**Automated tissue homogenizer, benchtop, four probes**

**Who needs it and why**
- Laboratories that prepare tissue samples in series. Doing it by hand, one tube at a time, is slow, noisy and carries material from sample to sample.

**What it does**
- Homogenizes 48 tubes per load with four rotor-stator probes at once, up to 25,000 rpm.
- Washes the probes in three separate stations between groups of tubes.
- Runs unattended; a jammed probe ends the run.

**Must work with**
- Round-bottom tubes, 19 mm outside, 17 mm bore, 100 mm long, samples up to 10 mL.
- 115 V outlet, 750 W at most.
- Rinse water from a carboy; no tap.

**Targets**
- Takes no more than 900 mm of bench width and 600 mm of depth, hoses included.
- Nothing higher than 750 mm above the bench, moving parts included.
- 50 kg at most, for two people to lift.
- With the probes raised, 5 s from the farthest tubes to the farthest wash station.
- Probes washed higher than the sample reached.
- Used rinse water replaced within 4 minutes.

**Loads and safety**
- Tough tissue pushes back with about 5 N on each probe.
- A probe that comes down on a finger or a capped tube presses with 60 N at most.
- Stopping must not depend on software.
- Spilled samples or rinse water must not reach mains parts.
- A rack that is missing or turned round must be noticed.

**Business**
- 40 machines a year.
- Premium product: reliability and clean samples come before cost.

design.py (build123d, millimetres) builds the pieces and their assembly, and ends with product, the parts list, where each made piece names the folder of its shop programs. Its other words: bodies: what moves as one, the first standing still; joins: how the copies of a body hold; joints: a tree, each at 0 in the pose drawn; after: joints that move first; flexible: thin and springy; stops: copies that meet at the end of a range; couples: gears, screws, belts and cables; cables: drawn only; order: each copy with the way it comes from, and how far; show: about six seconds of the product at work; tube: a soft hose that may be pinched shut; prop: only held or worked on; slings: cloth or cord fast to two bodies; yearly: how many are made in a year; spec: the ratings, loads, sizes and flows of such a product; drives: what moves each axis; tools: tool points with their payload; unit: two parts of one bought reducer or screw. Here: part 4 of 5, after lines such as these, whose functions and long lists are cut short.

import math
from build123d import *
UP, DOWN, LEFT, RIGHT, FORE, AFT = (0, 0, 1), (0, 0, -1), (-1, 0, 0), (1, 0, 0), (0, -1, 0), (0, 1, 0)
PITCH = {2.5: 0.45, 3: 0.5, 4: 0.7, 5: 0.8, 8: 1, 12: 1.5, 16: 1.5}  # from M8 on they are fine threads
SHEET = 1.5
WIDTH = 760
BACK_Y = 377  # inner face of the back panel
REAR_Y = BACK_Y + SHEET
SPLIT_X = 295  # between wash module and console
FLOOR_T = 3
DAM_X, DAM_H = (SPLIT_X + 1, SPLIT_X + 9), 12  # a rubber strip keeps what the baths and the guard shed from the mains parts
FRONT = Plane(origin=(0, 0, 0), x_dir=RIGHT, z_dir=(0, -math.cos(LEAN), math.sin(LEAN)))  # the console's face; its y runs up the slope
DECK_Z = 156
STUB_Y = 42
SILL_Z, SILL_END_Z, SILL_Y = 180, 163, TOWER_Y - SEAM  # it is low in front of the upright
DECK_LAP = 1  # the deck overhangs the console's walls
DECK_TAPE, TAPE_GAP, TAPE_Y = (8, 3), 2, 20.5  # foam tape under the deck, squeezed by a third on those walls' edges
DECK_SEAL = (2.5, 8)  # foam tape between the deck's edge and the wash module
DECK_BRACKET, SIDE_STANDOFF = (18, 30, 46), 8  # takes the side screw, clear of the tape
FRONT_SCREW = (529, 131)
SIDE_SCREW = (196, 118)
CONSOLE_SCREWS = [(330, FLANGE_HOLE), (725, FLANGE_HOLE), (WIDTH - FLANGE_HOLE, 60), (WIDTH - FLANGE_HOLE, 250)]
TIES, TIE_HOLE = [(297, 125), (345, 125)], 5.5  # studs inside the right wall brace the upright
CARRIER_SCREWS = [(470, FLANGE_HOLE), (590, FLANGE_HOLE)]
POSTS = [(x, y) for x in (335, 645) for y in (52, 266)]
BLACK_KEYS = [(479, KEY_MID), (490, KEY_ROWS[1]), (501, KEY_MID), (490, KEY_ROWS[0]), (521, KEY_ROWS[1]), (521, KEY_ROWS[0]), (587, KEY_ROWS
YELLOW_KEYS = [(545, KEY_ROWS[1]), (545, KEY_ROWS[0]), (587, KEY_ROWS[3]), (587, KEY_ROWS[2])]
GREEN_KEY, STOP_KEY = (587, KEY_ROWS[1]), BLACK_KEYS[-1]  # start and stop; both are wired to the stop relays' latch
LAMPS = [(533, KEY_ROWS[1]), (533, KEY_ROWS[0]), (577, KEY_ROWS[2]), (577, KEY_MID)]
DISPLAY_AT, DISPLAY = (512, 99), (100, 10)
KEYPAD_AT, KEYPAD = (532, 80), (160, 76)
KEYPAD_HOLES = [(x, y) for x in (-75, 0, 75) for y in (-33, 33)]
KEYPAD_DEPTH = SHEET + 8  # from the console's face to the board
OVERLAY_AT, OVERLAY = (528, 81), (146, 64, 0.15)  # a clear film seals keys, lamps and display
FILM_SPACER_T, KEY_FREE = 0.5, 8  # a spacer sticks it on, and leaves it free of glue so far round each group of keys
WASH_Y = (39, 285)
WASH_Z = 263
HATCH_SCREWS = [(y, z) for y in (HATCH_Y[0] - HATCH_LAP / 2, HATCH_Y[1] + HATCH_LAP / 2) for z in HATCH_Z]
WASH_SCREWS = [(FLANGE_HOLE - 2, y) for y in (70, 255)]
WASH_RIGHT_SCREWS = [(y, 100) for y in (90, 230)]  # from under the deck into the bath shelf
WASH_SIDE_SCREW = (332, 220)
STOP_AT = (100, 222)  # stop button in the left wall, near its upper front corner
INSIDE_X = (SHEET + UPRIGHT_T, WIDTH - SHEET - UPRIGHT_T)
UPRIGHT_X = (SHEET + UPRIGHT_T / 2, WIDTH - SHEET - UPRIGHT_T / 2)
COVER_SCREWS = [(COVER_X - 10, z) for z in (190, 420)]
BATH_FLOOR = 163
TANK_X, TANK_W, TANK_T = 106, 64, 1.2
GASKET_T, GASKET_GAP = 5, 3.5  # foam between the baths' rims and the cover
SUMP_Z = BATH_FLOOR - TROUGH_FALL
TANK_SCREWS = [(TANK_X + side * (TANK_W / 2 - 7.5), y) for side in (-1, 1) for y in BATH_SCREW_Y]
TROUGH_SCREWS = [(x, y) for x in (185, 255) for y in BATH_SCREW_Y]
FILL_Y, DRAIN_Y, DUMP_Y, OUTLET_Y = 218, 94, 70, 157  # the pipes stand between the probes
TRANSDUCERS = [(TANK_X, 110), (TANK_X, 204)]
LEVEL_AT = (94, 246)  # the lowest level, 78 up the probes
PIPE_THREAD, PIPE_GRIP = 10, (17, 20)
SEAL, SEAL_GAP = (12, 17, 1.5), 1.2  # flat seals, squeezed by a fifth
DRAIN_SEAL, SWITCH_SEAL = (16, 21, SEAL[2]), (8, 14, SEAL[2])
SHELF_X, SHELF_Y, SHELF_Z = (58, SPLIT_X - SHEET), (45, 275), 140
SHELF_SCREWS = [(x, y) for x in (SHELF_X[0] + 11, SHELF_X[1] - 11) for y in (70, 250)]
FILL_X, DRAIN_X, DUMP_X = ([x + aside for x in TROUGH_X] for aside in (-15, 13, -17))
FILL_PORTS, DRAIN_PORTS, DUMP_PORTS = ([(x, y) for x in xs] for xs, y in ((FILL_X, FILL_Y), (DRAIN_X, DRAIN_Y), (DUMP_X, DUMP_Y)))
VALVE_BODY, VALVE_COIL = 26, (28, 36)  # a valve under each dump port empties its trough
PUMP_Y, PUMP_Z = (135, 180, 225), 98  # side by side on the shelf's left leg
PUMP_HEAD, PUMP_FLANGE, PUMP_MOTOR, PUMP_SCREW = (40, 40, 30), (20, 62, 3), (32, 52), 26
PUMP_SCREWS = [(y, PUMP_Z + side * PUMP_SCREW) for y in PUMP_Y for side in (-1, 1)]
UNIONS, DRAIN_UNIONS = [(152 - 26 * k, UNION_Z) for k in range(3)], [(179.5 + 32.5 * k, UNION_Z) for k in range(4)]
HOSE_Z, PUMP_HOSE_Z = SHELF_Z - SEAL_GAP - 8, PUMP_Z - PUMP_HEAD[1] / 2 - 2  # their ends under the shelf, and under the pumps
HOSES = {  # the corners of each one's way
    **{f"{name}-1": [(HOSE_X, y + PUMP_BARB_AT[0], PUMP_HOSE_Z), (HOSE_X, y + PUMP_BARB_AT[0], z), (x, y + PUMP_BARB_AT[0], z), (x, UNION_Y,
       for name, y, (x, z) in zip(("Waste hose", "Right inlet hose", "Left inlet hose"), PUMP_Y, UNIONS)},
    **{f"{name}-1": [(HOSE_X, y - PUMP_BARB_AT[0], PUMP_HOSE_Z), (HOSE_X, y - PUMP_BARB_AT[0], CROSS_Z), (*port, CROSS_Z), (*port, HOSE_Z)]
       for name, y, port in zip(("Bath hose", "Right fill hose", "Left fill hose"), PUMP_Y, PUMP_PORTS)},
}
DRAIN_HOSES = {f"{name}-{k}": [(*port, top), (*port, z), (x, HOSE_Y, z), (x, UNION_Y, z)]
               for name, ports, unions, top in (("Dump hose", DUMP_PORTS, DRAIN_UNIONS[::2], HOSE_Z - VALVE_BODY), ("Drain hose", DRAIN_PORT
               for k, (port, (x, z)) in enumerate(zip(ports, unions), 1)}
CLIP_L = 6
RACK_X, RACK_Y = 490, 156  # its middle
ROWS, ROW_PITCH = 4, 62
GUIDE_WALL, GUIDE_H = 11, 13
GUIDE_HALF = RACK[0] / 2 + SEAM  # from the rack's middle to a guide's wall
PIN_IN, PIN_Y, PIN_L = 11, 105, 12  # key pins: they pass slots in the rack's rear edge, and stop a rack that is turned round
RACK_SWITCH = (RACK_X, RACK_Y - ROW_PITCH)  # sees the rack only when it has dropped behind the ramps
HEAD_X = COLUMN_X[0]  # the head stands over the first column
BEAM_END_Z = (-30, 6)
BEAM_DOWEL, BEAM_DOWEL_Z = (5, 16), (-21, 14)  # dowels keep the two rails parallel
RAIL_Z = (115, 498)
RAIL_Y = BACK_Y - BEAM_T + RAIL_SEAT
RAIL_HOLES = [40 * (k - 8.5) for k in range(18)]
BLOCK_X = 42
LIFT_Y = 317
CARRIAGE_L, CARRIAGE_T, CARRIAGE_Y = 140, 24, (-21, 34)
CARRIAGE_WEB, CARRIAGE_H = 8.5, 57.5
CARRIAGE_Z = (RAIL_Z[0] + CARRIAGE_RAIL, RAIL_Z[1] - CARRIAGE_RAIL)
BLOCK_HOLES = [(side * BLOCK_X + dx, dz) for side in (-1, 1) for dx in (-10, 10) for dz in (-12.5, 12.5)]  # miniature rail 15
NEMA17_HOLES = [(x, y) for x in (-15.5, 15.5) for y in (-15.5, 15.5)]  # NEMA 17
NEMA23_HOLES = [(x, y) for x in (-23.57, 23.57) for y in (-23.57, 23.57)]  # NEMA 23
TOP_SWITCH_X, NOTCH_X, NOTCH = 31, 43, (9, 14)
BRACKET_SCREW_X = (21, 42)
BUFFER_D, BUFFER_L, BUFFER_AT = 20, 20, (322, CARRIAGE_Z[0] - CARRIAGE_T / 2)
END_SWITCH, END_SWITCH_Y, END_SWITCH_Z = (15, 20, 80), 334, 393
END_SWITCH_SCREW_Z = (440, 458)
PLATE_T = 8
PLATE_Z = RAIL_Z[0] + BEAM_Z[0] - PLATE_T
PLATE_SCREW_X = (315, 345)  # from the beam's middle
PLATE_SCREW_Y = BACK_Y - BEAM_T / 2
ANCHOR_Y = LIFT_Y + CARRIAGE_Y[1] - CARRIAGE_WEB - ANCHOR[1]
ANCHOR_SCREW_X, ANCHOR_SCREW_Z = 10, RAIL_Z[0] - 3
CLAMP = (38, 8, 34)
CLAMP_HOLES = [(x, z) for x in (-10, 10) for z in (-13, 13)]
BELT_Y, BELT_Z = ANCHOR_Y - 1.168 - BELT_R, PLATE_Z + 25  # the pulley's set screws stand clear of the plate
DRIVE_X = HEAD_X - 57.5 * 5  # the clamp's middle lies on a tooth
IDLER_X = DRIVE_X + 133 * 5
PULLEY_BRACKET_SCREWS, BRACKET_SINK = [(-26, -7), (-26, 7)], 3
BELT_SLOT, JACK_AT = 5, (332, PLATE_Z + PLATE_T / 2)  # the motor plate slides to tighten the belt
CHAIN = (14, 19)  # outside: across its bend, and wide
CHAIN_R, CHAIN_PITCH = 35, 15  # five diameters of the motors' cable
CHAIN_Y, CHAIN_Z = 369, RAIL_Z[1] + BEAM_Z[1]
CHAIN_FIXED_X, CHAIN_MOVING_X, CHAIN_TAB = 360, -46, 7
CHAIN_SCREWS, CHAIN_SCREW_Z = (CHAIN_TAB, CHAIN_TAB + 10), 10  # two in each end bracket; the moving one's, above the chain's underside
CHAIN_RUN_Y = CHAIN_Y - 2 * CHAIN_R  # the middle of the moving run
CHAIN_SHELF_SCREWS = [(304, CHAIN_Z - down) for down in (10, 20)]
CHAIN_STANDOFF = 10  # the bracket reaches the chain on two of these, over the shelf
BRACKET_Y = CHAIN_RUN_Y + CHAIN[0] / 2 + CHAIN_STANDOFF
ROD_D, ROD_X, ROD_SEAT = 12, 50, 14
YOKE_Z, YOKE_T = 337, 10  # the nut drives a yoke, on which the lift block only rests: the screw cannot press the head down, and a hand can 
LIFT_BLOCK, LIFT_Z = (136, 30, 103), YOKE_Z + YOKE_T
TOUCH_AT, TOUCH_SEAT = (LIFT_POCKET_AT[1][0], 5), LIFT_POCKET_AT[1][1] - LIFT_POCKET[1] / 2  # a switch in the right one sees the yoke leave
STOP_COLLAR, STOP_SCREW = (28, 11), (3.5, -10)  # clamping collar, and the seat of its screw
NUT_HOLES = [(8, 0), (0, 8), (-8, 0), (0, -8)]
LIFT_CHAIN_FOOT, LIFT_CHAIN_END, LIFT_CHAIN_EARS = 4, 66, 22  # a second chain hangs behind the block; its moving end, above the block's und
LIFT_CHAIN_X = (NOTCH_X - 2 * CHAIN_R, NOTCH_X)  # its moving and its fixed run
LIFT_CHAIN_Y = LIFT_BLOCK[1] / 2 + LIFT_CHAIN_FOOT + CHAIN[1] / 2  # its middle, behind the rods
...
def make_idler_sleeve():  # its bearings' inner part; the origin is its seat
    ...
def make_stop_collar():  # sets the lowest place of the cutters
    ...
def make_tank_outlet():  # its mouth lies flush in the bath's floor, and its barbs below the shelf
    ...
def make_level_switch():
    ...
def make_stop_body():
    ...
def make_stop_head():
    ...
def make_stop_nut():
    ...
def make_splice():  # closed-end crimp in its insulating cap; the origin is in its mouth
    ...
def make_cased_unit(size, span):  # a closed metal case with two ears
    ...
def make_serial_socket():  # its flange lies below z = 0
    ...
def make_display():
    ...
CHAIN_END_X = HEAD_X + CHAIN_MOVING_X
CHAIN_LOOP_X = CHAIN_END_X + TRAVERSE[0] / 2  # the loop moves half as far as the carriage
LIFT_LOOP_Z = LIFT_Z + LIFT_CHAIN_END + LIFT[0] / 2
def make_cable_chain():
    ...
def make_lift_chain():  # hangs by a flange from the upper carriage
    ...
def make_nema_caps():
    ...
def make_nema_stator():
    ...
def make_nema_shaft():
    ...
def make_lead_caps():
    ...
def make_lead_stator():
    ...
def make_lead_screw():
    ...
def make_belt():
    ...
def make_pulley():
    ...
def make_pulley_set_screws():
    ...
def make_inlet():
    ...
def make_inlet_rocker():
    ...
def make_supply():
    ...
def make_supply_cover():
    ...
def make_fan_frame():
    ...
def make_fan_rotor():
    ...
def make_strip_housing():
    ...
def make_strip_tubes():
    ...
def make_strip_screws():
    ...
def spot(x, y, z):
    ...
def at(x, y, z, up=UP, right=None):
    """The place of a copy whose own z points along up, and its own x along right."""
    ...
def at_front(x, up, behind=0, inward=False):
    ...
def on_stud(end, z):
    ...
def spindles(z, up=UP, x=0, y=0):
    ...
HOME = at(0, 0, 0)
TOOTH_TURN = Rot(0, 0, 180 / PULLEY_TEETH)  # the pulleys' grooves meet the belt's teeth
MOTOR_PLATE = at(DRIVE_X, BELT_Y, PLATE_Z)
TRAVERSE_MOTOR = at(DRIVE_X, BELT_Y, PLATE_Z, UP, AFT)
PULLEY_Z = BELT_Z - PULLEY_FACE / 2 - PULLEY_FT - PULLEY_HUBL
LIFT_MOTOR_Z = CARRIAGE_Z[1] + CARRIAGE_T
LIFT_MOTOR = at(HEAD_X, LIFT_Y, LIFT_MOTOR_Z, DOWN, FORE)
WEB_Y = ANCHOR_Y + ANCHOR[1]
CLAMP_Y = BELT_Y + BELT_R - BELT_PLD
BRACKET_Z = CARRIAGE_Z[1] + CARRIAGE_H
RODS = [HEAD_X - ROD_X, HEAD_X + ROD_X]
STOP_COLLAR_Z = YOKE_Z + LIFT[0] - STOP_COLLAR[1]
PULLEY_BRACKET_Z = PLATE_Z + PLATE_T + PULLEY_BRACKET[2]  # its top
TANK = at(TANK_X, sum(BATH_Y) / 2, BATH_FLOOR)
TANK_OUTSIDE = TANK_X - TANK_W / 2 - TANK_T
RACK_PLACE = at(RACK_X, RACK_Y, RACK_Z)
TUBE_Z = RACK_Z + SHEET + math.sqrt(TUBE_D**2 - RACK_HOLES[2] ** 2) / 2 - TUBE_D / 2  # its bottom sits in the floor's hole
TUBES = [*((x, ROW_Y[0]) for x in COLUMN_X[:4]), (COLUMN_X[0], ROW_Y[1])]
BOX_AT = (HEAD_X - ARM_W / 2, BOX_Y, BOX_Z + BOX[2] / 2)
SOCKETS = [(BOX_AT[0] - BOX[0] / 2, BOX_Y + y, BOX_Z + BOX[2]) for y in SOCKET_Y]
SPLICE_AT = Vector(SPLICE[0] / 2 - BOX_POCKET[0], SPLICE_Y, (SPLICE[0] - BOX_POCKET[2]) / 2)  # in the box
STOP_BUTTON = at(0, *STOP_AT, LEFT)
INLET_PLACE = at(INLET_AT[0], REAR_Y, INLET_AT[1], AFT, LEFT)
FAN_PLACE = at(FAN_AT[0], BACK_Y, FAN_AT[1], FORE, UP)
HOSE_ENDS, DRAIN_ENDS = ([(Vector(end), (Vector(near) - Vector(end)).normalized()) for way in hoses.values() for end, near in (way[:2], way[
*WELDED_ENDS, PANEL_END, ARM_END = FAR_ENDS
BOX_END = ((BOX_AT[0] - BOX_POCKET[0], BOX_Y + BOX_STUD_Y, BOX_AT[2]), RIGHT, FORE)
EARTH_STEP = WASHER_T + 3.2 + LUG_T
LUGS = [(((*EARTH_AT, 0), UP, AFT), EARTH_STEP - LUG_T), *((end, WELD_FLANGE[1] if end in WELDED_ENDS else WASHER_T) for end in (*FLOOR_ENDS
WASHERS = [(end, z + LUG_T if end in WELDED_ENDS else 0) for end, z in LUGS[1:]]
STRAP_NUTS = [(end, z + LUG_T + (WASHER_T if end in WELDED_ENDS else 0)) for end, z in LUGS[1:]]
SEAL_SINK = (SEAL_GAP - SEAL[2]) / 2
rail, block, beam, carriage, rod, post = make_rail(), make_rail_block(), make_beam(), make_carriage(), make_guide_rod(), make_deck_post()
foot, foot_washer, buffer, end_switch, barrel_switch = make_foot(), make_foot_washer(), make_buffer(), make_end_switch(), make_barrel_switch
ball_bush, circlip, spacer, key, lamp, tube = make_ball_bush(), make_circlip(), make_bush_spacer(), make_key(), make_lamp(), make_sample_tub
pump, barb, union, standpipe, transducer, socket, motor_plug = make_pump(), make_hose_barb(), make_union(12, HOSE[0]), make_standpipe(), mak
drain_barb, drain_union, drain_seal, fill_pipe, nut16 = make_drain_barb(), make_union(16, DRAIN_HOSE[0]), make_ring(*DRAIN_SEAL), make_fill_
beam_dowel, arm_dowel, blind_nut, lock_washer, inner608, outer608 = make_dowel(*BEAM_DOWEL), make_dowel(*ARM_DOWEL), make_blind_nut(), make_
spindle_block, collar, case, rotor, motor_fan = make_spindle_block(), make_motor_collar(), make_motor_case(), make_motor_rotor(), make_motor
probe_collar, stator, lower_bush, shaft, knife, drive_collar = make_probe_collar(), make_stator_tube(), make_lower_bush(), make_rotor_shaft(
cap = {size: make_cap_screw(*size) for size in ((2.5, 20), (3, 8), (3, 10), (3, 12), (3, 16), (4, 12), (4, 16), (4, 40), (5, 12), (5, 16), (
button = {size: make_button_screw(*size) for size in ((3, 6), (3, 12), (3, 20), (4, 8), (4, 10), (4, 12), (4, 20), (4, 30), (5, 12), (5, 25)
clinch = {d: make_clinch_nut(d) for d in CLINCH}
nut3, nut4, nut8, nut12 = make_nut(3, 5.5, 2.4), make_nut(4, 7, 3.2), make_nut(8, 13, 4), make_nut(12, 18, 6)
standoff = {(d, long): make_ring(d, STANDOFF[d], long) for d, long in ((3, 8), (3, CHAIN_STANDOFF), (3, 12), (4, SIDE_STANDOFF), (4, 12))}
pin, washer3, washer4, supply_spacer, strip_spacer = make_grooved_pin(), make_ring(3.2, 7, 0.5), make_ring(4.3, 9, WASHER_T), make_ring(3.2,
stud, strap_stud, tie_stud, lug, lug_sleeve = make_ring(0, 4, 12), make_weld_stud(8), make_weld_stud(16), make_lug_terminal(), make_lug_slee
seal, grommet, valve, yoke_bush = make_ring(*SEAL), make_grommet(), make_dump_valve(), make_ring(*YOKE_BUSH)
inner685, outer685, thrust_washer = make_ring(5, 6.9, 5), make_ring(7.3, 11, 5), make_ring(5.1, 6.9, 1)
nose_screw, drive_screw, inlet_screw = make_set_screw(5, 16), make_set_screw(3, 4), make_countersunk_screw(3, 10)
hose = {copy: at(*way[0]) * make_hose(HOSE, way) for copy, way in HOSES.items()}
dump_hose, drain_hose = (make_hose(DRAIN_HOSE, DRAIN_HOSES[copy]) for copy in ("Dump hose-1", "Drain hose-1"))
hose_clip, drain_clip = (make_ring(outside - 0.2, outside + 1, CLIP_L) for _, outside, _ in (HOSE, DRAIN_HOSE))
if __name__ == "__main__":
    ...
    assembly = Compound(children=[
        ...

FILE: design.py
        *[at(*p, -FLOOR_T, DOWN) * clinch[2.5] for p in STRIP_SCREWS],  # Strip nut
        *[at(*p, -FLOOR_T) * standoff[3, 12] for p in BOARD_POSTS],  # Board standoff
        *[at(*p, -FLOOR_T) * stud for p in FLOOR_STUDS],  # Floor stud
        at(*EARTH_AT, -FLOOR_T) * make_ring(0, 4, 16),  # Earth stud-1
        at(DAM_X[0], STUB_Y, 0) * make_strip((DAM_X[1] - DAM_X[0], BACK_Y - STUB_Y, DAM_H)),  # Dam-1
        HOME * make_left_upright(),  # Left upright-1
        HOME * make_right_upright(),  # Right upright-1
        *[at(WIDTH / 2, BACK_Y, z) * beam for z in RAIL_Z],  # Beam
        *[at(x - way[0] * BEAM_DOWEL[1] / 2, PLATE_SCREW_Y, z + dz, way) * beam_dowel for x, way in zip(INSIDE_X, (LEFT, RIGHT)) for z in RAIL_Z for dz in BEAM_DOWEL_Z],  # Beam dowel
        *[at(x + way[0] * 0.5, PLATE_SCREW_Y, z + dz, way) * cap[4, 16] for x, way in zip(UPRIGHT_X, (LEFT, RIGHT)) for z in RAIL_Z for dz in BEAM_END_Z],  # Beam screw
        *[at(*p, -FLOOR_T, DOWN) * button[4, 12] for p in UPRIGHT_FEET],  # Upright screw
        *[at(WIDTH / 2, RAIL_Y, z, FORE) * rail for z in RAIL_Z],  # Rail
        *[at(HEAD_X + x, RAIL_Y, z, FORE) * block for z in RAIL_Z for x in (-BLOCK_X, BLOCK_X)],  # Rail block
        *[at(WIDTH / 2 + x, RAIL_Y - RAIL_HR + RAIL_SINK, z, FORE) * cap[3, 12] for z in RAIL_Z for x in RAIL_HOLES],  # Rail screw
        *[at(x, *BUFFER_AT, way) * buffer for x, way in zip(INSIDE_X, (RIGHT, LEFT))],  # Buffer
        *[at(x, END_SWITCH_Y, END_SWITCH_Z, way, right) * end_switch for x, way, right in zip(INSIDE_X, (RIGHT, LEFT), (AFT, FORE))],  # End switch
        *[at(x + way[0] * (END_SWITCH[0] - 4), END_SWITCH_Y, z, way) * cap[3, 16] for x, way in zip(INSIDE_X, (RIGHT, LEFT)) for z in END_SWITCH_SCREW_Z],  # End switch screw
        MOTOR_PLATE * make_motor_plate(),  # Motor plate-1
        TRAVERSE_MOTOR * make_nema_caps(),  # Traverse motor-1
        TRAVERSE_MOTOR * make_nema_stator(),  # Traverse motor stator-1
        MOTOR_PLATE * TOOTH_TURN * make_nema_shaft(),  # Traverse motor shaft-1
        *[at(*p, PLATE_Z - NEMA_FRONT, DOWN) * cap[5, 12] for p in shifted((DRIVE_X, BELT_Y), NEMA23_HOLES)],  # Traverse motor screw
        at(DRIVE_X, BELT_Y, PULLEY_Z) * TOOTH_TURN * make_pulley(),  # Pulley-1
        at(DRIVE_X, BELT_Y, PULLEY_Z) * TOOTH_TURN * make_pulley_set_screws(),  # Pulley set screws-1
        at(DRIVE_X, BELT_Y, PLATE_Z + PLATE_T) * make_pulley_bracket(),  # Pulley bracket-1
        at(DRIVE_X, BELT_Y, PULLEY_BRACKET_Z - 7) * inner608,  # Pulley bearing inner-1
        at(DRIVE_X, BELT_Y, PULLEY_BRACKET_Z - 7) * outer608,  # Pulley bearing outer-1
        *[at(*p, PULLEY_BRACKET_Z - BRACKET_SINK) * cap[4, 40] for p in shifted((DRIVE_X, BELT_Y), PULLEY_BRACKET_SCREWS)],  # Pulley bracket screw
        at(IDLER_X, BELT_Y, PLATE_Z) * make_idler_plate(),  # Idler plate-1
        at(IDLER_X, BELT_Y, PULLEY_Z) * TOOTH_TURN * make_idler_wheel(),  # Idler-1
        at(IDLER_X, BELT_Y, PLATE_Z + PLATE_T) * make_idler_sleeve(),  # Idler sleeve-1
        at(IDLER_X, BELT_Y, PULLEY_Z + PULLEY_L + 1) * cap[5, 35],  # Idler screw-1
        *[at(WIDTH / 2 + side * x, PLATE_SCREW_Y, PLATE_Z, DOWN) * cap[5, 20] for side in (-1, 1) for x in PLATE_SCREW_X],  # Plate screw
        at(UPRIGHT_X[0] - 0.5, *JACK_AT, LEFT) * cap[4, 16],  # Jack screw-1
        at(DRIVE_X, BELT_Y, BELT_Z) * make_belt(),  # Belt-1
        at(HEAD_X, LIFT_Y, CARRIAGE_Z[0]) * carriage,  # Carriage-1
        at(HEAD_X, LIFT_Y, CARRIAGE_Z[1], DOWN, LEFT) * carriage,  # Carriage-2
        *[at(HEAD_X + x, WEB_Y, z + dz, FORE) * cap[3, 12] for z in RAIL_Z for x, dz in BLOCK_HOLES],  # Carriage screw
        at(HEAD_X, ANCHOR_Y, BELT_Z) * make_belt_anchor(),  # Belt anchor-1
        *[at(HEAD_X + side * ANCHOR_SCREW_X, ANCHOR_Y, ANCHOR_SCREW_Z, FORE) * cap[4, 16] for side in (-1, 1)],  # Anchor screw
        at(HEAD_X, CLAMP_Y, BELT_Z) * make_belt_clamp(),  # Belt clamp-1
        *[at(HEAD_X + x, CLAMP_Y - CLAMP[1], BELT_Z + z, FORE) * cap[3, 16] for x, z in CLAMP_HOLES],  # Clamp screw
        *[at(x, LIFT_Y, CARRIAGE_Z[0] - ROD_SEAT) * rod for x in RODS],  # Guide rod
        *[at(x, LIFT_Y, z + way[2] * (CARRIAGE_T - 5.5), way) * cap[5, 16] for z, way in zip(CARRIAGE_Z, (DOWN, UP)) for x in RODS],  # Rod screw
        at(RODS[0], LIFT_Y, STOP_COLLAR_Z) * make_stop_collar(),  # Stop collar-1
        at(RODS[0] + STOP_SCREW[0], LIFT_Y + STOP_SCREW[1], STOP_COLLAR_Z + STOP_COLLAR[1] / 2, RIGHT) * cap[4, 12],  # Stop collar screw-1
        LIFT_MOTOR * make_lead_caps(),  # Lift motor-1
        LIFT_MOTOR * make_lead_stator(),  # Lift motor stator-1
        LIFT_MOTOR * make_lead_screw(),  # Lift screw-1
        *[at(*p, LIFT_MOTOR_Z - 6, DOWN) * cap[3, 10] for p in shifted((HEAD_X, LIFT_Y), NEMA17_HOLES)],  # Lift motor screw
        at(HEAD_X, LIFT_Y, CARRIAGE_Z[0] - 7) * inner608,  # Screw bearing inner-1
        at(HEAD_X, LIFT_Y, CARRIAGE_Z[0] - 7) * outer608,  # Screw bearing outer-1
        at(HEAD_X + TOP_SWITCH_X, LIFT_Y, CARRIAGE_Z[1] + 0.5, DOWN) * barrel_switch,  # Lift switch-1
        at(HEAD_X + TOP_SWITCH_X, LIFT_Y, LIFT_MOTOR_Z) * nut8,  # Lift switch nut-1
        at(HEAD_X, LIFT_Y, BRACKET_Z) * make_chain_bracket(),  # Chain bracket-1
        *[at(CHAIN_END_X + x, BRACKET_Y, CHAIN_Z + CHAIN_SCREW_Z, FORE) * standoff[3, CHAIN_STANDOFF] for x in CHAIN_SCREWS],  # Bracket standoff
        *[at(HEAD_X - x, WEB_Y + CARRIAGE_WEB / 2, CHAIN_Z) * cap[3, 8] for x in BRACKET_SCREW_X],  # Bracket screw
        at(CHAIN_LOOP_X, CHAIN_Y - CHAIN_R, CHAIN_Z) * make_cable_chain(),  # Cable chain-1
        *[at(CHAIN_FIXED_X + x, CHAIN_Y, CHAIN_Z + 1.5) * button[3, 6] for x in CHAIN_SCREWS],  # Chain screw
        *[at(CHAIN_END_X + x, BRACKET_Y - CHAIN_STANDOFF - 1.5, CHAIN_Z + CHAIN_SCREW_Z, FORE) * button[3, 6] for x in CHAIN_SCREWS],  # Chain end screw
        HOME * make_chain_shelf(),  # Chain shelf-1
        *[at(x + way[0] * SHEET, *p, way) * button[3, 6] for x, way in zip(INSIDE_X, (RIGHT, LEFT)) for p in CHAIN_SHELF_SCREWS],  # Chain shelf screw
        at(HEAD_X, LIFT_Y, YOKE_Z) * make_lift_yoke(),  # Lift yoke-1
        *[at(x, LIFT_Y, YOKE_Z) * yoke_bush for x in RODS],  # Yoke bush
        at(HEAD_X + TOUCH_AT[0], LIFT_Y + TOUCH_AT[1], LIFT_Z + 0.5, DOWN) * barrel_switch,  # Touch switch-1
        at(HEAD_X + TOUCH_AT[0], LIFT_Y + TOUCH_AT[1], LIFT_Z + TOUCH_SEAT, UP, AFT) * nut8,  # Touch switch nut-1
        at(HEAD_X, LIFT_Y, LIFT_Z) * make_lift_block(),  # Lift block-1
        at(HEAD_X + sum(LIFT_CHAIN_X) / 2, LIFT_Y + LIFT_CHAIN_Y - CHAIN[1] / 2, LIFT_LOOP_Z, AFT, UP) * make_lift_chain(),  # Lift chain-1
        *[at(*p, CARRIAGE_Z[1] - 2, DOWN) * cap[3, 8] for p in ears((HEAD_X + NOTCH_X, LIFT_Y + LIFT_CHAIN_Y), LIFT_CHAIN_EARS)],  # Chain flange screw
        at(HEAD_X + LIFT_CHAIN_X[0], LIFT_Y + LIFT_BLOCK[1] / 2 + LIFT_CHAIN_FOOT + 1.5, LIFT_Z + LIFT_CHAIN_END + CHAIN_TAB, AFT) * button[3, 12],  # Chain foot screw-1
        *[at(x, LIFT_Y, LIFT_Z + z) * ball_bush for z in (BUSH_Z, BUSH_Z + BUSH_L + SPACER_L) for x in RODS],  # Ball bush
        *[at(x, LIFT_Y, LIFT_Z + BUSH_Z + BUSH_L) * spacer for x in RODS],  # Bush spacer
        *[at(x, LIFT_Y, LIFT_Z + z) * circlip for z in (BUSH_Z - CLIP_T, LIFT_BLOCK[2] - BUSH_Z) for x in RODS],  # Circlip
        at(HEAD_X, LIFT_Y, LIFT_Z, DOWN) * make_lead_nut(),  # Lift nut-1
        *[at(*p, LIFT_Z + LEAD_NT) * cap[3, 10] for p in shifted((HEAD_X, LIFT_Y), NUT_HOLES)],  # Lift nut screw
        at(HEAD_X, ARM_Y, ARM_Z) * make_arm(),  # Arm-1
        *[at(HEAD_X + x, ARM_Y + ARM_DOWEL_IN, ARM_Z + z, FORE) * arm_dowel for x, z in ARM_DOWELS],  # Arm dowel
        *[at(HEAD_X + x, ARM_Y + ARM_SKIM - ARM_T, ARM_Z + z, FORE) * button[5, 12] for x, z in ARM_SCREWS],  # Arm screw
        *[at(BOX_AT[0] + ARM_T, BOX_Y + y, BOX_AT[2], RIGHT) * clinch[4] for y in BOX_SCREW_Y],  # Arm nut
        at(*BOX_AT) * make_socket_box(),  # Socket box-1
        at(BOX_AT[0] - SEAL_SINK, *BOX_AT[1:], LEFT) * make_box_gasket(),  # Box gasket-1
        at(*(SPLICE_AT + BOX_AT), AFT) * make_splice(),  # Neutral splice-1
        *[at(BOX_AT[0] - BOX[0], BOX_Y + y, BOX_AT[2], LEFT) * button[4, 30] for y in BOX_SCREW_Y],  # Box screw
        at(BOX_AT[0] - BOX[0], BOX_Y + GLAND_Y, BOX_AT[2], LEFT) * make_gland(),  # Gland-1
        at(BOX_AT[0] - BOX_POCKET[0], BOX_Y + GLAND_Y, BOX_AT[2], RIGHT) * nut12,  # Gland nut-1
        *[at(*p) * socket for p in SOCKETS],  # Motor socket
        *[at(*p) * motor_plug for p in SOCKETS],  # Motor plug
        *[place * spindle_block for place in spindles(PROBE_Z)],  # Spindle block
        *[place * button[4, 12] for x, y in BLOCK_FOOT_HOLES for place in spindles(ARM_Z, DOWN, x, y)],  # Block screw
        *[place * collar for place in spindles(COLLAR_Z)],  # Motor collar
        *[place * button[4, 20] for x, y in COLLAR_HOLES for place in spindles(MOTOR_Z, UP, x, y)],  # Collar screw
        *[place * nose_screw for place in spindles(COLLAR_Z + COLLAR_FLANGE_T / 2, AFT, 0, NOSE_FLAT + 16)],  # Nose screw
        *[place * case for place in spindles(MOTOR_Z)],  # Spindle motor
        *[place * rotor for place in spindles(MOTOR_Z)],  # Spindle rotor
        *[place * motor_fan for place in spindles(MOTOR_Z + 22)],  # Spindle fan
        *[place * button[5, 25] for place in spindles(ARM_Z + LOCK_Z, RIGHT, SHANK_FLAT + 25)],  # Lock screw
        *[place * probe_collar for place in spindles(PROBE_Z)],  # Probe collar
        *[place * stator for place in spindles(TIP_Z)],  # Stator tube
        *[place * lower_bush for place in spindles(TIP_Z + STATOR_SEAT[1] - LOWER_BUSH_L)],  # Lower bush
        *[place * outer685 for place in spindles(PROBE_Z + SHANK_L - 5)],  # Probe bearing outer
        *[place * inner685 for place in spindles(PROBE_Z + SHANK_L - 5)],  # Probe bearing inner
        *[place * thrust_washer for place in spindles(PROBE_Z + SHANK_L)],  # Thrust washer
        *[place * shaft for place in spindles(KNIFE_Z + KNIFE_L)],  # Rotor shaft
        *[place * knife for place in spindles(KNIFE_Z)],  # Knife
        *[place * drive_collar for place in spindles(DRIVE_Z)],  # Drive collar
        *[place * drive_screw for place in spindles(DRIVE_Z + DRIVE_SEAT / 2, RIGHT, SHAFT_FLAT[0] + 4)],  # Drive screw
        HOME * make_bath_shelf(),  # Bath shelf-1
        *[at(*p, SHEET) * clinch[4] for p in SHELF_SCREWS],  # Shelf nut
        *[at(SHELF_X[1] - SHEET, *p, LEFT) * clinch[4] for p in WASH_RIGHT_SCREWS],  # Shelf side nut
        *[at(*p, -FLOOR_T, DOWN) * button[4, 8] for p in SHELF_SCREWS],  # Shelf screw
        TANK * make_tank_wrap(),  # Tank wrap-1
        TANK * make_tank_left(),  # Tank left-1
        TANK * make_tank_right(),  # Tank right-1
        *[at(*p, SHELF_Z + TANK_T) * clinch[3] for p in TANK_SCREWS],  # Tank nut
        *[at(*p, SHELF_Z - SHEET, DOWN) * button[3, 6] for p in TANK_SCREWS],  # Tank screw
        *[at(*p, BATH_FLOOR - TANK_T) * transducer for p in TRANSDUCERS],  # Transducer
        at(TANK_X, OUTLET_Y, BATH_FLOOR) * make_tank_outlet(),  # Tank outlet-1
        at(TANK_OUTSIDE + TANK_T + SEAL_GAP, *LEVEL_AT, RIGHT) * make_level_switch(),  # Level switch-1
        at(TANK_OUTSIDE + TANK_T + SEAL_SINK, *LEVEL_AT, RIGHT) * seal,  # Tank seal-1
        at(TANK_OUTSIDE, *LEVEL_AT, LEFT) * nut12,  # Level switch nut-1
        HOME * make_trough(),  # Trough-1
        *[at(*p, SHELF_Z - SHEET, DOWN) * button[4, 12] for p in TROUGH_SCREWS],  # Trough screw
        *[at(*p, SHELF_Z - SEAL_GAP, DOWN) * barb for p in FILL_PORTS],  # Hose barb
        *[at(*p, SHELF_Z - SEAL_SINK, DOWN) * seal for p in FILL_PORTS],  # Barb seal
        *[at(*p, SHELF_Z - SEAL_GAP, DOWN) * drain_barb for p in DRAIN_PORTS],  # Drain barb
        *[at(*p, SHELF_Z - SEAL_GAP, DOWN) * valve for p in DUMP_PORTS],  # Dump valve
        *[at(*p, SHELF_Z - SEAL_SINK, DOWN) * drain_seal for p in (*DRAIN_PORTS, *DUMP_PORTS)],  # Drain seal
        *[at(*p, BATH_FLOOR) * fill_pipe for p in FILL_PORTS],  # Fill pipe
        *[at(*p, SUMP_Z) * standpipe for p in DRAIN_PORTS],  # Standpipe
        at(SHELF_X[0], PUMP_Y[0], PUMP_Z, LEFT) * pump,  # Drain pump-1
        *[at(SHELF_X[0], y, PUMP_Z, LEFT) * pump for y in PUMP_Y[1:]],  # Fill pump
        *[at(SHELF_X[0] + SHEET, *p, RIGHT) * clinch[4] for p in PUMP_SCREWS],  # Pump nut
        *[at(SHELF_X[0] - PUMP_FLANGE[2], *p, LEFT) * button[4, 8] for p in PUMP_SCREWS],  # Pump screw
        hose["Waste hose-1"],  # Waste hose-1
        hose["Right inlet hose-1"],  # Right inlet hose-1
        hose["Left inlet hose-1"],  # Left inlet hose-1
        hose["Bath hose-1"],  # Bath hose-1
        hose["Right fill hose-1"],  # Right fill hose-1
        hose["Left fill hose-1"],  # Left fill hose-1
        *[at(*p, HOSE_Z - VALVE_BODY) * dump_hose for p in DUMP_PORTS],  # Dump hose
        *[at(*p, HOSE_Z) * drain_hose for p in DRAIN_PORTS],  # Drain hose
        *[at(*(end + way * CLIP_L), tuple(way)) * hose_clip for end, way in HOSE_ENDS],  # Hose clip
        *[at(*(end + way * CLIP_L), tuple(way)) * drain_clip for end, way in DRAIN_ENDS],  # Drain clip
        HOME * make_wash_cover(),  # Wash cover-1
        HOME * make_wash_left(),  # Wash left-1
        HOME * make_wash_right(),  # Wash right-1
        at(0, 0, WASH_Z - SHEET - GASKET_T) * make_bath_gasket(),  # Bath gasket-1
        HOME * make_hatch(),  # Hatch-1
        *[at(SHEET, *p, RIGHT) * clinch[4] for p in HATCH_SCREWS],  # Hatch nut
        *[at(-SHEET, *p, LEFT) * button[4, 8] for p in HATCH_SCREWS],  # Hatch screw
        at(SPLIT_X, STUB_Y, DECK_Z - DECK_SEAL[1]) * make_strip((DECK_SEAL[0], WASH_Y[1] - STUB_Y, DECK_SEAL[1])),  # Deck seal-1
        *[at(*p, SHEET) * clinch[4] for p in WASH_SCREWS],  # Wash cover nut
        *[at(*p, -FLOOR_T, DOWN) * button[4, 8] for p in WASH_SCREWS],  # Wash cover screw
        at(0, *WASH_SIDE_SCREW, LEFT) * button[4, 10],  # Wash side screw-1
        *[at(SPLIT_X, *p, RIGHT) * button[4, 8] for p in WASH_RIGHT_SCREWS],  # Wash right screw
        STOP_BUTTON * make_stop_body(),  # Stop button-1

        STOP_BUTTON * make_stop_head(),  # Stop button head-1
        at(SHEET, *STOP_AT, RIGHT) * make_stop_nut(),  # Stop button nut-1
        HOME * make_console(),  # Console-1
        *[at(*p, SHEET) * clinch[4] for p in CONSOLE_SCREWS],  # Console nut
        *[at(*p, -FLOOR_T, DOWN) * button[4, 8] for p in CONSOLE_SCREWS],  # Console screw
        *[at(WIDTH - SHEET, *p, LEFT) * tie_stud for p in TIES],  # Tie stud
        *[at(INSIDE_X[1], *p, LEFT) * washer4 for p in TIES],  # Tie washer
        *[at(INSIDE_X[1] - WASHER_T, *p, LEFT) * nut4 for p in TIES],  # Tie nut
        HOME * make_keypad_carrier(),  # Keypad carrier-1
        *[at(*p, 2 * SHEET) * clinch[4] for p in CARRIER_SCREWS],  # Carrier nut
        at_front(*FRONT_SCREW, 2 * SHEET, True) * clinch[4],  # Carrier nut-3
        *[at(*p, -FLOOR_T, DOWN) * button[4, 10] for p in CARRIER_SCREWS],  # Carrier screw
        at_front(*FRONT_SCREW) * button[4, 8],  # Front screw-1
        *[at_front(*p, SHEET, True) * standoff[3, 8] for p in shifted(KEYPAD_AT, KEYPAD_HOLES)],  # Keypad standoff
        at_front(*KEYPAD_AT, KEYPAD_DEPTH + BOARD_T) * make_keypad_board(),  # Keypad board-1
        *[at_front(*p, KEYPAD_DEPTH + BOARD_T, True) * button[3, 6] for p in shifted(KEYPAD_AT, KEYPAD_HOLES)],  # Keypad screw
        *[at_front(*p, KEYPAD_DEPTH) * key for p in BLACK_KEYS],  # Black key
        *[at_front(*p, KEYPAD_DEPTH) * key for p in YELLOW_KEYS],  # Yellow key
        at_front(*GREEN_KEY, KEYPAD_DEPTH) * key,  # Green key-1
        *[at_front(*p, KEYPAD_DEPTH) * lamp for p in LAMPS],  # Lamp
        at_front(*DISPLAY_AT, KEYPAD_DEPTH) * make_display(),  # Display-1
        at_front(*OVERLAY_AT) * make_keypad_spacer(),  # Keypad spacer-1
        at_front(*OVERLAY_AT, -FILM_SPACER_T) * make_keypad_overlay(),  # Keypad overlay-1
        *[at(*p, 0) * post for p in POSTS],  # Deck post
        HOME * make_guard_end(),  # Guard end-1
        *[at(*p, z, way) * clinch[4] for z, way in ((SHEET, UP), (GUARD_Z - SHEET, DOWN)) for p in GUARD_END_SCREWS],  # Guard nut
        *[at(GUARD_END_X, *p, LEFT) * grommet for p in GROMMETS],  # Grommet
        *[at(*p, -FLOOR_T, DOWN) * button[4, 8] for p in GUARD_END_SCREWS],  # Guard end screw
        at(*GUARD_POST, 0) * make_guard_post(),  # Guard post-1
        HOME * make_guard(),  # Guard-1
        at(0, 0, GUARD_Z + GUARD_T) * make_guard_kerb(),  # Guard kerb-1
        *[at(*p, GUARD_Z + GUARD_T) * washer4 for p in (*GUARD_END_SCREWS, GUARD_POST)],  # Guard washer
        *[at(*p, GUARD_Z + GUARD_T + WASHER_T) * button[4, 8] for p in (*GUARD_END_SCREWS, GUARD_POST)],  # Guard screw
        HOME * make_deck(),  # Deck-1
        *[at(*p, DECK_Z - SHEET, DOWN) * blind_nut for p in GUIDE_SCREWS],  # Deck nut
        HOME * make_deck_bracket(),  # Deck bracket-1
        at(WIDTH - SHEET - SIDE_STANDOFF, *SIDE_SCREW, RIGHT) * standoff[4, SIDE_STANDOFF],  # Deck standoff-1
        at(SPLIT_X, TAPE_Y, DECK_Z - SHEET - DECK_TAPE[1]) * make_strip((DECK_TAPE[0], STUB_Y - TAPE_Y, DECK_TAPE[1])),  # Left deck tape-1
        at(WIDTH + DECK_LAP - DECK_TAPE[0], TAPE_Y, DECK_Z - SHEET - DECK_TAPE[1]) * make_strip((DECK_TAPE[0], SILL_Y - TAPE_Y, DECK_TAPE[1])),  # Right deck tape-1
        at(WIDTH, *SIDE_SCREW, RIGHT) * button[4, 8],  # Side screw-1
        *[at(*p, DECK_Z) * washer4 for p in POSTS],  # Deck washer
        *[at(*p, DECK_Z + WASHER_T) * button[4, 10] for p in POSTS],  # Deck screw
        at(*RACK_SWITCH, DECK_Z + 4) * barrel_switch,  # Rack switch-1
        at(*RACK_SWITCH, DECK_Z - SHEET - SEAL_SINK, DOWN) * make_ring(*SWITCH_SEAL),  # Rack switch seal-1
        *[at(*RACK_SWITCH, z, way) * nut8 for z, way in ((DECK_Z, UP), (DECK_Z - SHEET - SEAL_GAP, DOWN))],  # Rack switch nut
        at(RACK_X - GUIDE_HALF, RACK_Y, DECK_Z) * make_left_rack_guide(),  # Left rack guide-1
        at(RACK_X + GUIDE_HALF, RACK_Y, DECK_Z) * make_rack_guide(),  # Rack guide-1
        *[at(*p, DECK_Z + GUIDE_H - 3.2) * cap[3, 16] for p in GUIDE_SCREWS],  # Guide screw
        *[at(RACK_X + side * (GUIDE_HALF - PIN_IN), RACK_Y + PIN_Y, DECK_Z) * pin for side in (-1, 1)],  # Rack pin
        RACK_PLACE * make_rack_top(),  # Rack top-1
        RACK_PLACE * make_rack_middle(),  # Rack middle-1
        RACK_PLACE * make_rack_floor(),  # Rack floor-1
        *[at(*p, TUBE_Z) * tube for p in TUBES],  # Sample tube
        HOME * make_hood(),  # Hood-1
        *[at(x, REAR_Y + SHEET, z, AFT) * button[4, 12] for x, z in HOOD_SCREWS],  # Hood screw
        HOME * make_back_panel(),  # Back panel-1
        *[at(x, REAR_Y, z, AFT) * button[4, 10] for x, z in PANEL_SCREWS],  # Panel screw
        HOME * make_cable_cover(),  # Cable cover-1
        *[at(x, BACK_Y - SHEET, z, FORE) * clinch[4] for x, z in COVER_SCREWS],  # Cable cover nut
        *[at(x, REAR_Y, z, AFT) * button[4, 8] for x, z in COVER_SCREWS],  # Cable cover screw
        INLET_PLACE * make_inlet(),  # Mains inlet-1
        INLET_PLACE * make_inlet_rocker(),  # Mains rocker-1
        *[at(x, REAR_Y + INLET_T + 0.16, z, AFT) * inlet_screw for x, z in INLET_SCREWS_AT],  # Inlet screw
        *[at(x, BACK_Y, z, FORE, UP) * nut3 for x, z in INLET_SCREWS_AT],  # Inlet nut
        FAN_PLACE * make_fan_frame(),  # Fan-1
        FAN_PLACE * make_fan_rotor(),  # Fan rotor-1
        *[at(x, REAR_Y, z, AFT) * button[4, 10] for x, z in FAN_SCREWS],  # Fan screw
        *[at(x, BACK_Y - FAN_FL, z, FORE) * nut4 for x, z in FAN_SCREWS],  # Fan nut
        at(SERIAL_AT[0], BACK_Y, SERIAL_AT[1], AFT, LEFT) * make_serial_socket(),  # Serial socket-1
        *[at(x, REAR_Y, z, AFT) * button[3, 6] for x, z in ears(SERIAL_AT, SERIAL_EARS)],  # Serial screw
        *[at(x, REAR_Y, z, AFT) * union for x, z in UNIONS],  # Union
        *[at(x, BACK_Y, z, FORE) * nut12 for x, z in UNIONS],  # Union nut
        *[at(x, REAR_Y, z, AFT) * drain_union for x, z in DRAIN_UNIONS],  # Drain union
        *[at(x, BACK_Y, z, FORE) * nut16 for x, z in DRAIN_UNIONS],  # Drain union nut
        at(*SUPPLY_AT, SUPPLY_Z) * make_supply(),  # Supply-1
        at(*SUPPLY_AT, SUPPLY_Z) * make_supply_cover(),  # Supply cover-1
        *[at(*p, 0) * supply_spacer for p in shifted(SUPPLY_AT, PSU_HOLES)],  # Supply spacer
        *[at(*p, -FLOOR_T, DOWN) * washer3 for p in shifted(SUPPLY_AT, PSU_HOLES)],  # Supply washer
        *[at(*p, -FLOOR_T - 0.5, DOWN) * button[3, 20] for p in shifted(SUPPLY_AT, PSU_HOLES)],  # Supply screw
        at(*GENERATOR_AT, BOARD_Z) * make_cased_unit(GENERATOR, GENERATOR_EARS),  # Ultrasonic generator-1
        at(*FILTER_AT, BOARD_Z) * make_cased_unit(FILTER, FILTER_EARS),  # Mains filter-1
        *[at(*p, BOARD_Z + 1) * button[4, 8] for p in UNIT_SCREWS],  # Unit screw
        at(*STRIP_AT, STRIP_Z) * make_strip_housing(),  # Terminal strip-1
        at(*STRIP_AT, STRIP_Z) * make_strip_tubes(),  # Terminal tubes-1
        at(*STRIP_AT, STRIP_Z) * make_strip_screws(),  # Terminal screws-1
        *[at(*p, 0) * strip_spacer for p in STRIP_SCREWS],  # Strip spacer
        *[at(*p, STRIP_Z + STRIP_SEAT) * cap[2.5, 20] for p in STRIP_SCREWS],  # Strip screw
        *[at(*EARTH_AT, z) * lock_washer for z in (0, EARTH_STEP)],  # Earth washer
        *[at(*EARTH_AT, z + WASHER_T) * nut4 for z in (0, EARTH_STEP)],  # Earth nut
        *[on_stud(*p) * lug for p in LUGS],  # Earth lug
        *[on_stud(*p) * lug_sleeve for p in LUGS],  # Earth lug sleeve
        *[on_stud(end, 0) * strap_stud for end in WELDED_ENDS],  # Strap stud
        on_stud(PANEL_END, -SHEET) * stud,  # Back panel stud-1
        on_stud(ARM_END, -ARM_T) * stud,  # Arm stud-1
        on_stud(BOX_END, BOX_POCKET[0] - BOX[0]) * stud,  # Box stud-1
        *[on_stud(*p) * lock_washer for p in WASHERS],  # Strap washer
        *[on_stud(*p) * nut4 for p in STRAP_NUTS],  # Strap nut
        at(*CONTROLLER_AT, BOARD_Z) * make_controller_board(),  # Controller board-1
        at(*TRIAC_AT, BOARD_Z) * make_spindle_board(),  # Spindle board-1
        *[at(*p, BOARD_Z + BOARD_T) * button[3, 6] for p in BOARD_POSTS],  # Board screw
    ])


# The product


def each(name, count, first=1):
    """The names of so many copies, or of one for each place of a list."""
    return [f"{name}-{k}" for k in range(first, first + (count if isinstance(count, int) else len(count)))]


def one(*names, copy=1):
    return [f"{name}-{copy}" for name in names]


def made(name, material, finish, *threads):
    return {name: {"folder": name.lower().replace(" ", "_"), "material": material, "finish": finish, **({"threads": list(threads)} if threads else {})}}


def standard(size, *names):
    """Screws are stainless, A2. Those in metal on the pulleys, carriage, head and probes go in with medium thread locker."""
    return {name: {"bought": size, **({"material": "stainless steel 304", "finish": "stainless steel"} if name.endswith("screw") else {})} for name in names}


def unit(sold_as, **parts):
    """A bought unit; each part is (material, finish, grams, threads...)."""
    return {name.replace("_", " "): {"bought": sold_as, "material": p[0], "finish": p[1], "grams": p[2], **({"threads": list(p[3:])} if p[3:] else {})} for name, p in parts.items()}


def thread(male, d, start, end, pitch=None):
    start, end = ((0, 0, p) if isinstance(p, (int, float)) else p for p in (start, end))
    return {"male": male, "d": d, "pitch": pitch or PITCH[d], "from": list(start), "to": list(end)}


def put(copies, way=None, travel=40, **more):
    return {"put": [copies] if isinstance(copies, str) else copies, **({"from": list(way), "travel": travel} if way else {}), **more}


def group(name, way, *steps, **more):
    return [{"group": name, "steps": [s for step in steps for s in (step if isinstance(step, list) else [step])]}, put("@" + name, way, **more)]


def joined(copies, to, how):
    return [[copy, to, how] for copy in copies]


def strap_end(piece):
    """The steps that put an earth strap's far end on its piece."""
    k = list(STRAPS).index(piece) + 1
    way, far = STRAPS[piece][1][1], len(STRAPS) + k
    lug, washer = put(one("Earth lug", "Earth lug sleeve", copy=far + 1), way, 25), put(f"Strap washer-{far}", way, 25)
    return [*((put(f"Strap stud-{k}", way, 25), lug, washer) if k <= len(WELDED_ENDS) else (put(f"{piece} stud-1", [-v for v in way]), washer, lug)), put(f"Strap nut-{far}", way, 25)]


def cable(d, finish, *corners, body="frame", bend=3.3):
    """A cable along these corners, rounded to its bending radius; a body's name holds for the corners after it."""
    stops = []
    for corner in corners:
        if isinstance(corner, str):
            body = corner
        else:
            stops.append((body, Vector(corner)))
    ways = [(b[1] - a[1]).normalized() for a, b in zip(stops, stops[1:])]
    through = [(*stops[0], ways[0])]
    for (on, p), before, after in zip(stops[1:], ways, ways[1:]):
        back = bend * d * math.tan(math.radians(before.get_angle(after)) / 2)
        through += [(on, p - before * back, before), (on, p + after * back, after)] if back > 0.01 else [(on, p, before)]
    through.append((*stops[-1], ways[-1]))
    return {"d": d, "finish": finish, "through": [[on, [round(v, 2) for v in spot(*p)], [round(v, 3) for v in way]] for on, p, way in through]}


def core(tail, sheath, end):
    """A core that joins a cable after its first bend, and runs on inside it."""
    return {**tail, "through": [*tail["through"], *sheath["through"][2:], *end["through"]]}


def motor_lead(row, socket, high):
    """Arches from a motor's boot over to its plug."""
    lean = Vector(-math.sin(math.radians(BOOT_LEAN)), 0, math.cos(math.radians(BOOT_LEAN)))
    start = Vector(HEAD_X + BOOT_X, row, MOTOR_Z + MOTOR_H) + lean * BOOT_L
    down = Vector(socket[0] - 4, socket[1], high - 40)
    apex = Vector((start.X + down.X) / 2, (start.Y + down.Y) / 2, high)
    across = Vector(down.X - start.X, down.Y - start.Y, 0).normalized()
    return {"d": 6, "finish": "black rubber", "through": [["head", spot(*p), list(way)] for p, way in ((start, lean), (apex, across), (down, DOWN), ((*socket[:2], socket[2] + 46), DOWN))]}


def lug_tail(end, long):
    """The corners out of a lug's sleeve."""
    point, way, along = map(Vector, end)
    return [point + way * (dict(LUGS)[end] + LUG_BARREL / 2) + along * (LUG_F + reach) for reach in (LUG_H - 4, LUG_H + long)]


def strap(piece, long, *corners):
    floor, far = STRAPS[piece]
    return cable(2.4, GREEN, *lug_tail(floor, long), *corners, *lug_tail(far, long)[::-1])


def plug(name, high, dx=0):
    """The corners from a board's plug straight up to a height."""
    (x, y), = shifted(CONTROLLER_AT, [CONTROLLER_PLUGS[name]]) if name in CONTROLLER_PLUGS else shifted(TRIAC_AT, [TRIAC_PLUGS[name]])
    return [(x + dx, y, BOARD_Z + BOARD_T + PLUG_H.get(name, 7)), (x + dx, y, high)]


def to_rear(name, high, y):
    return [*plug(name, high), (plug(name, high)[0][0], y, high)]


def to_wash(name, high, seat=None):
    """From a plug through the front grommet."""
    y, z = GROMMETS[0] if seat is None else (middle + 4.5 * trig(math.radians(60 * seat)) for middle, trig in zip(GROMMETS[0], (math.cos, math.sin)))
    return [*to_rear(name, high, y), (380, y, high), (330, y, z), (270, y, z)]


def to_corner(name, high, x, y, top):
    """From a plug to the right rear corner, and up behind the cable cover."""
    return [*plug(name, high), (x, 285, high), (x, y, high), (x, y, top)]


def chain_bend(radius=CHAIN_R):
    """Corners round a chain's loop: along its runs from the loop's middle, and across them."""
    r = radius / math.cos(math.pi / 12)
    return [(-r * math.sin(a), r * math.cos(a)) for a in (math.radians(15 + 30 * k) for k in range(6))]


def to_carriage(name, high, duct, across, z):
    """Up the right rear corner, along the upper beam and through the chain, so far outside its middle line."""
    x, y = duct
    arc = [(CHAIN_LOOP_X + along, CHAIN_Y - CHAIN_R + side, z) for along, side in chain_bend(CHAIN_R + across)]
    return [*to_corner(name, high, x, y, z), (x - 45, 355 + across, z), (x - 95, CHAIN_Y + across, z), (CHAIN_FIXED_X, CHAIN_Y + across, z), *arc[:3], "carriage", *arc[3:], (HEAD_X - 14, CHAIN_RUN_Y - across, z)]


def to_head(y, z):
    """From the traverse chain down through the upper carriage, and round the lift's chain."""
    arc = [(HEAD_X + sum(LIFT_CHAIN_X) / 2 + across, y, LIFT_LOOP_Z + along) for along, across in chain_bend()]
    return [(HEAD_X + NOTCH_X, y, z), *arc[:3], "head", *arc[3:]]


def to_gland():
    """From the lift's chain round the lift block."""
    y, side, high = LIFT_Y + LIFT_CHAIN_Y, HEAD_X + CABLE_WAY[0] - 1, LIFT_Z + CABLE_WAY[1]
    gland = [(BOX_AT[0] - BOX[0] - ELBOW[0], BOX_Y + GLAND_Y + ELBOW[1] + dy, BOX_AT[2]) for dy in (11, -6)]
    return [(HEAD_X + LIFT_CHAIN_X[0], y, high), (side, y, high), (side, ARM_Y - 8, high), *gland]


def to_touch(y):
    """From the lift's chain into the block's pocket."""
    x, front = HEAD_X + TOUCH_AT[0], LIFT_Y + TOUCH_AT[1]
    return [*((side, y, LIFT_Z + 80) for side in (HEAD_X + LIFT_CHAIN_X[0], HEAD_X)), (HEAD_X + 10, y, LIFT_Z + 52), (x, front, LIFT_Z + 52), (x, front, LIFT_Z + 40.5)]


def in_box(colour, *corners):
    """A core in the socket box; its corners count from the box's origin."""
    return cable(1.9, colour, *(Vector(BOX_AT) + c for c in corners), body="head", bend=3)


def up_socket(k, colour, z):
    """The corners that bring the live or the neutral core up into a socket from this height."""
    x = -BOX[0] / 2 + (2 if colour == BLACK else -0.5)
    return [(x, SOCKET_Y[k], z), (x, SOCKET_Y[k], BOX[2] / 2 - 13)]


def out_of_gland(dy, dz, x):
    return [(end, GLAND_Y + dy, dz) for end in (1 - BOX_POCKET[0], x)]


def out_of_splice(dx, dz, y):
    return [(SPLICE_AT.X + dx, end, SPLICE_AT.Z + dz) for end in (SPLICE_Y - 8, y)]


def pole(k, side):
    """The corners out of a pole of the terminal strip: 1 to the rear, -1 to the front."""
    return [(POLE_X[k], STRIP_AT[1] + side * y, STRIP_Z + 1.2 + STRIP_TUBE / 2) for y in (6, 22)]


def terminal(k, x):
    """The corners out of a terminal of the supply."""
    return [(end, TERMINAL_Y[k], TERMINAL_Z) for end in (SUPPLY_AT[0] + PSU_L / 2 - 6, x)]


GREY, ANODISED, AL, STEEL, ACETAL = "#c9cbc7 paint", "black anodise", "aluminium 6061-T6", "steel DC01", "acetal (POM)"
SPINDLES = range(1, ROWS + 1)
PANEL = on_front(*shifted(KEYPAD_AT, [KEYPAD_PLUG])[0], KEYPAD_DEPTH + BOARD_T + 7)
POLE_X = [STRIP_AT[0] + (k - (STRIP_POLES - 1) / 2) * STRIP_PITCH for k in range(STRIP_POLES)]
CLAMP_SCREWS = [(x - STRIP_AT[0], y) for x in POLE_X for y in (-STRIP_SY, STRIP_SY)]
TERMINAL_Y = [SUPPLY_AT[1] - PSU_W / 2 + 3 + (k + 0.5) * PSU_PITCH for k in range(PSU_ENDS)]  # +24 V twice, 0 V twice, earth, neutral, live
TERMINAL_Z = SUPPLY_Z + PSU_H - 11
TAB_Y, TAB_Z, EARTH_TAB_Z = REAR_Y - INLET_BEHIND - 2, INLET_AT[1] + INLET_SWITCH_Y + 3.5, INLET_AT[1] + INLET_INLET_Y + 2
GLAND_END = Vector(BOX_AT[0] - BOX[0] + 11, BOX_Y + GLAND_Y, BOX_AT[2])
LEAD_Z = PLATE_Z - NEMA_L + 0.6 * NEMA_REAR  # where the traverse motor's leads come out
BLACK, WHITE, GREEN, RED, SHEATH = "black plastic", "white plastic", "green plastic", "red plastic", "grey plastic"
PLUG_H = {"mains": 15.5, "generator": 15.5, "motors": 15.5, "supply": 10, **dict.fromkeys(SMALL_PLUGS, 6)}  # the boards' sockets other than JST XH
# The motors' cable has six cores of 0.75 mm2, and is of the kind that is rated for chains of five diameters' radius.
UPPER_Z, LOWER_Z, TOUCH_Y = CHAIN_Z + 13.5, CHAIN_Z + 7.5, LIFT_Y + LIFT_CHAIN_Y - 5.2  # the three thin cables lie side by side under it; one goes on in front of it
MOTORS_CABLE = cable(7, BLACK, *to_carriage("motors", 50, (741.5, 361), 0, UPPER_Z), *to_head(LIFT_Y + LIFT_CHAIN_Y, UPPER_Z), *to_gland(), bend=3)
LIFT_PLUG = (HEAD_X + LEAD_S / 2, LIFT_Y + 6, LIFT_MOTOR_Z + LEAD_L - 0.6 * LEAD_REAR)
COILS = [(x - VALVE_BODY / 2 - VALVE_COIL[1] / 2, y, SHELF_Z - SEAL_GAP - BARB_HEX_H - (VALVE_BODY + VALVE_COIL[0]) / 2) for x, y in DUMP_PORTS]  # their leads, underneath
OUT_OF_FRONT, INTO_FRONT = tuple(FRONT.z_dir), tuple(-FRONT.z_dir)
KEY_COPIES = [*each("Black key", BLACK_KEYS), *each("Yellow key", YELLOW_KEYS), "Green key-1", *each("Lamp", LAMPS), "Display-1"]
PUMP_COPIES = ["Drain pump-1", *each("Fill pump", FILL_X)]
HEAD_EARTH = [*each("Earth lug", 2, len(LUGS) - 1), *each("Earth lug sleeve", 2, len(LUGS) - 1), *each("Strap washer", 2, len(WASHERS) - 1), *each("Strap nut", 2, len(WASHERS) - 1)]  # on the arm and in the box
GUIDES = one("Left rack guide", "Rack guide")
CLIPS = {hose: each(clip, 2, 2 * k + 1) for clip, hoses in (("Hose clip", HOSES), ("Drain clip", DRAIN_HOSES)) for k, hose in enumerate(hoses)}
RAIL_SCREWS = each("Rail screw", 2 * RAIL_HOLES)
RAIL_UNIT = "profile rail and carriage miniature 15, standard, 700 long, two carriages, 4.61 kN"
LIFT_UNIT = "lead screw stepper motor 17 x 28, Tr8 x 2, 350 long, PTFE coated, 0.2 N m, 1.2 A"

product = {
    "name": "Automated four-probe tissue homogenizer",
    "yearly": 40,
    "pieces": {
        **made("Floor plate", "aluminium 5052-H32", GREY),
        **made("Console", STEEL, GREY), **made("Keypad carrier", STEEL, "zinc steel"), **made("Deck", STEEL, "#dfe1de paint"),
        **made("Wash cover", STEEL, GREY), **made("Wash left", STEEL, GREY), **made("Wash right", STEEL, GREY),
        **made("Hood", STEEL, GREY), **made("Back panel", STEEL, "#a3a8a8 paint"), **made("Cable cover", STEEL, "#a3a8a8 paint"), **made("Bath shelf", "stainless steel 304", "stainless steel"),
        **made("Guard", "stainless steel 304", "stainless steel"), **made("Guard end", "stainless steel 304", "stainless steel"), **made("Guard post", AL, "aluminium"),
        **made("Deck post", AL, "aluminium"), **made("Left upright", AL, GREY), **made("Right upright", AL, GREY), **made("Beam", AL, "aluminium"),
        **made("Tank wrap", "stainless steel 304", "blackened steel"), **made("Tank left", "stainless steel 304", "blackened steel"), **made("Tank right", "stainless steel 304", "blackened steel"),
        **made("Trough", "HDPE", "#ecebe2 plastic"), **made("Standpipe", ACETAL, "#ecebe2 plastic", thread(True, 16, -3, -PIPE_THREAD)), **made("Fill pipe", ACETAL, "#ecebe2 plastic", thread(True, 12, -3, -PIPE_THREAD)),
        **made("Rack top", "stainless steel 304", "stainless steel"), **made("Rack middle", "stainless steel 304", "stainless steel"), **made("Rack floor", "stainless steel 304", "stainless steel"),
        **made("Rack guide", ACETAL, "black plastic"), **made("Left rack guide", ACETAL, "black plastic"),
        **made("Hatch", STEEL, GREY), **made("Bath gasket", "foam", "#ecebe2 plastic"), **made("Box gasket", "rubber EPDM", "black rubber"), **made("Keypad overlay", "PET", "clear"), **made("Pulley bracket", AL, "aluminium"),
        **made("Motor plate", AL, "aluminium"), **made("Idler plate", AL, "aluminium"), **made("Carriage", AL, ANODISED, thread(False, 8, (-TOP_SWITCH_X, 0, 0), (-TOP_SWITCH_X, 0, -CARRIAGE_T))),
        **made("Belt anchor", AL, "aluminium"), **made("Belt clamp", AL, "aluminium"), **made("Chain bracket", STEEL, "zinc steel"),
        **made("Guide rod", "hardened shaft steel", "ground steel"), **made("Lift block", AL, ANODISED, thread(False, 8, (*TOUCH_AT, 0), (*TOUCH_AT, TOUCH_SEAT))), **made("Bush spacer", AL, "aluminium"),
        **made("Arm", "aluminium 5052-H32", "aluminium"), **made("Spindle block", ACETAL, "black plastic"), **made("Motor collar", ACETAL, "#ddd0a4 plastic"), **made("Socket box", AL, ANODISED),
        **made("Probe collar", "stainless steel 316", "stainless steel"), **made("Stator tube", "stainless steel 316", "stainless steel"), **made("Lower bush", "PTFE", "white plastic"),
        **made("Rotor shaft", "stainless steel 316", "stainless steel", thread(True, 4, -SHAFT_RELIEF[1], -SHAFT_THREAD)),
        **made("Knife", "stainless steel 420", "stainless steel", thread(False, 4, KNIFE_L, KNIFE_SLOT[1])), **made("Drive collar", "stainless steel 420", "stainless steel"),
        **made("Controller board", "FR4", "green plastic"), **made("Spindle board", "FR4", "green plastic"), **made("Keypad board", "FR4", "green plastic"),
        **made("Lift yoke", AL, ANODISED), **made("Chain shelf", "stainless steel 304", "stainless steel"), **made("Deck bracket", STEEL, "#dfe1de paint"), **made("Guard kerb", "foam", "black rubber"), **made("Keypad spacer", "PET", "clear"),
        **standard("ISO4762 M2.5x20", "Strip screw"), **standard("ISO4762 M3x8", "Bracket screw", "Chain flange screw"), **standard("ISO4762 M3x10", "Lift motor screw", "Lift nut screw"),
        **standard("ISO4762 M3x12", "Rail screw", "Carriage screw"), **standard("ISO4762 M3x16", "End switch screw", "Clamp screw", "Guide screw"),
        **standard("ISO4762 M4x16", "Beam screw", "Anchor screw", "Jack screw"), **standard("ISO4762 M4x12", "Stop collar screw"), **standard("ISO4762 M5x12", "Traverse motor screw"),
        **standard("ISO4762 M5x16", "Rod screw"), **standard("ISO4762 M5x20", "Plate screw"), **standard("ISO4762 M5x35", "Idler screw"), **standard("ISO4762 M4x40", "Pulley bracket screw"),

        **standard("ISO2338 5x16", "Beam dowel"), **standard("ISO2338 4x12", "Arm dowel"), **standard("ISO7380 M3x12", "Chain foot screw"), **standard("NYLON M4", "Deck washer", "Guard washer"),
        **standard("ISO7380 M3x20", "Supply screw"), **standard("ISO7380 M3x6", "Chain screw", "Chain end screw", "Chain shelf screw", "Tank screw", "Keypad screw", "Serial screw", "Board screw"),
        **standard("ISO7380 M4x8", "Shelf screw", "Wash cover screw", "Console screw", "Front screw", "Side screw", "Cable cover screw", "Unit screw", "Wash right screw", "Guard screw", "Guard end screw", "Hatch screw", "Pump screw"),
        **standard("ISO7380 M4x10", "Wash side screw", "Carrier screw", "Deck screw", "Panel screw", "Fan screw"),
        **standard("ISO7380 M4x12", "Upright screw", "Block screw", "Trough screw", "Hood screw"), **standard("ISO7380 M4x30", "Box screw"),
        **standard("ISO7380 M5x12", "Arm screw", "Foot screw"), **standard("ISO7380 M5x25", "Lock screw"), **standard("ISO10642 M3x10", "Inlet screw"),
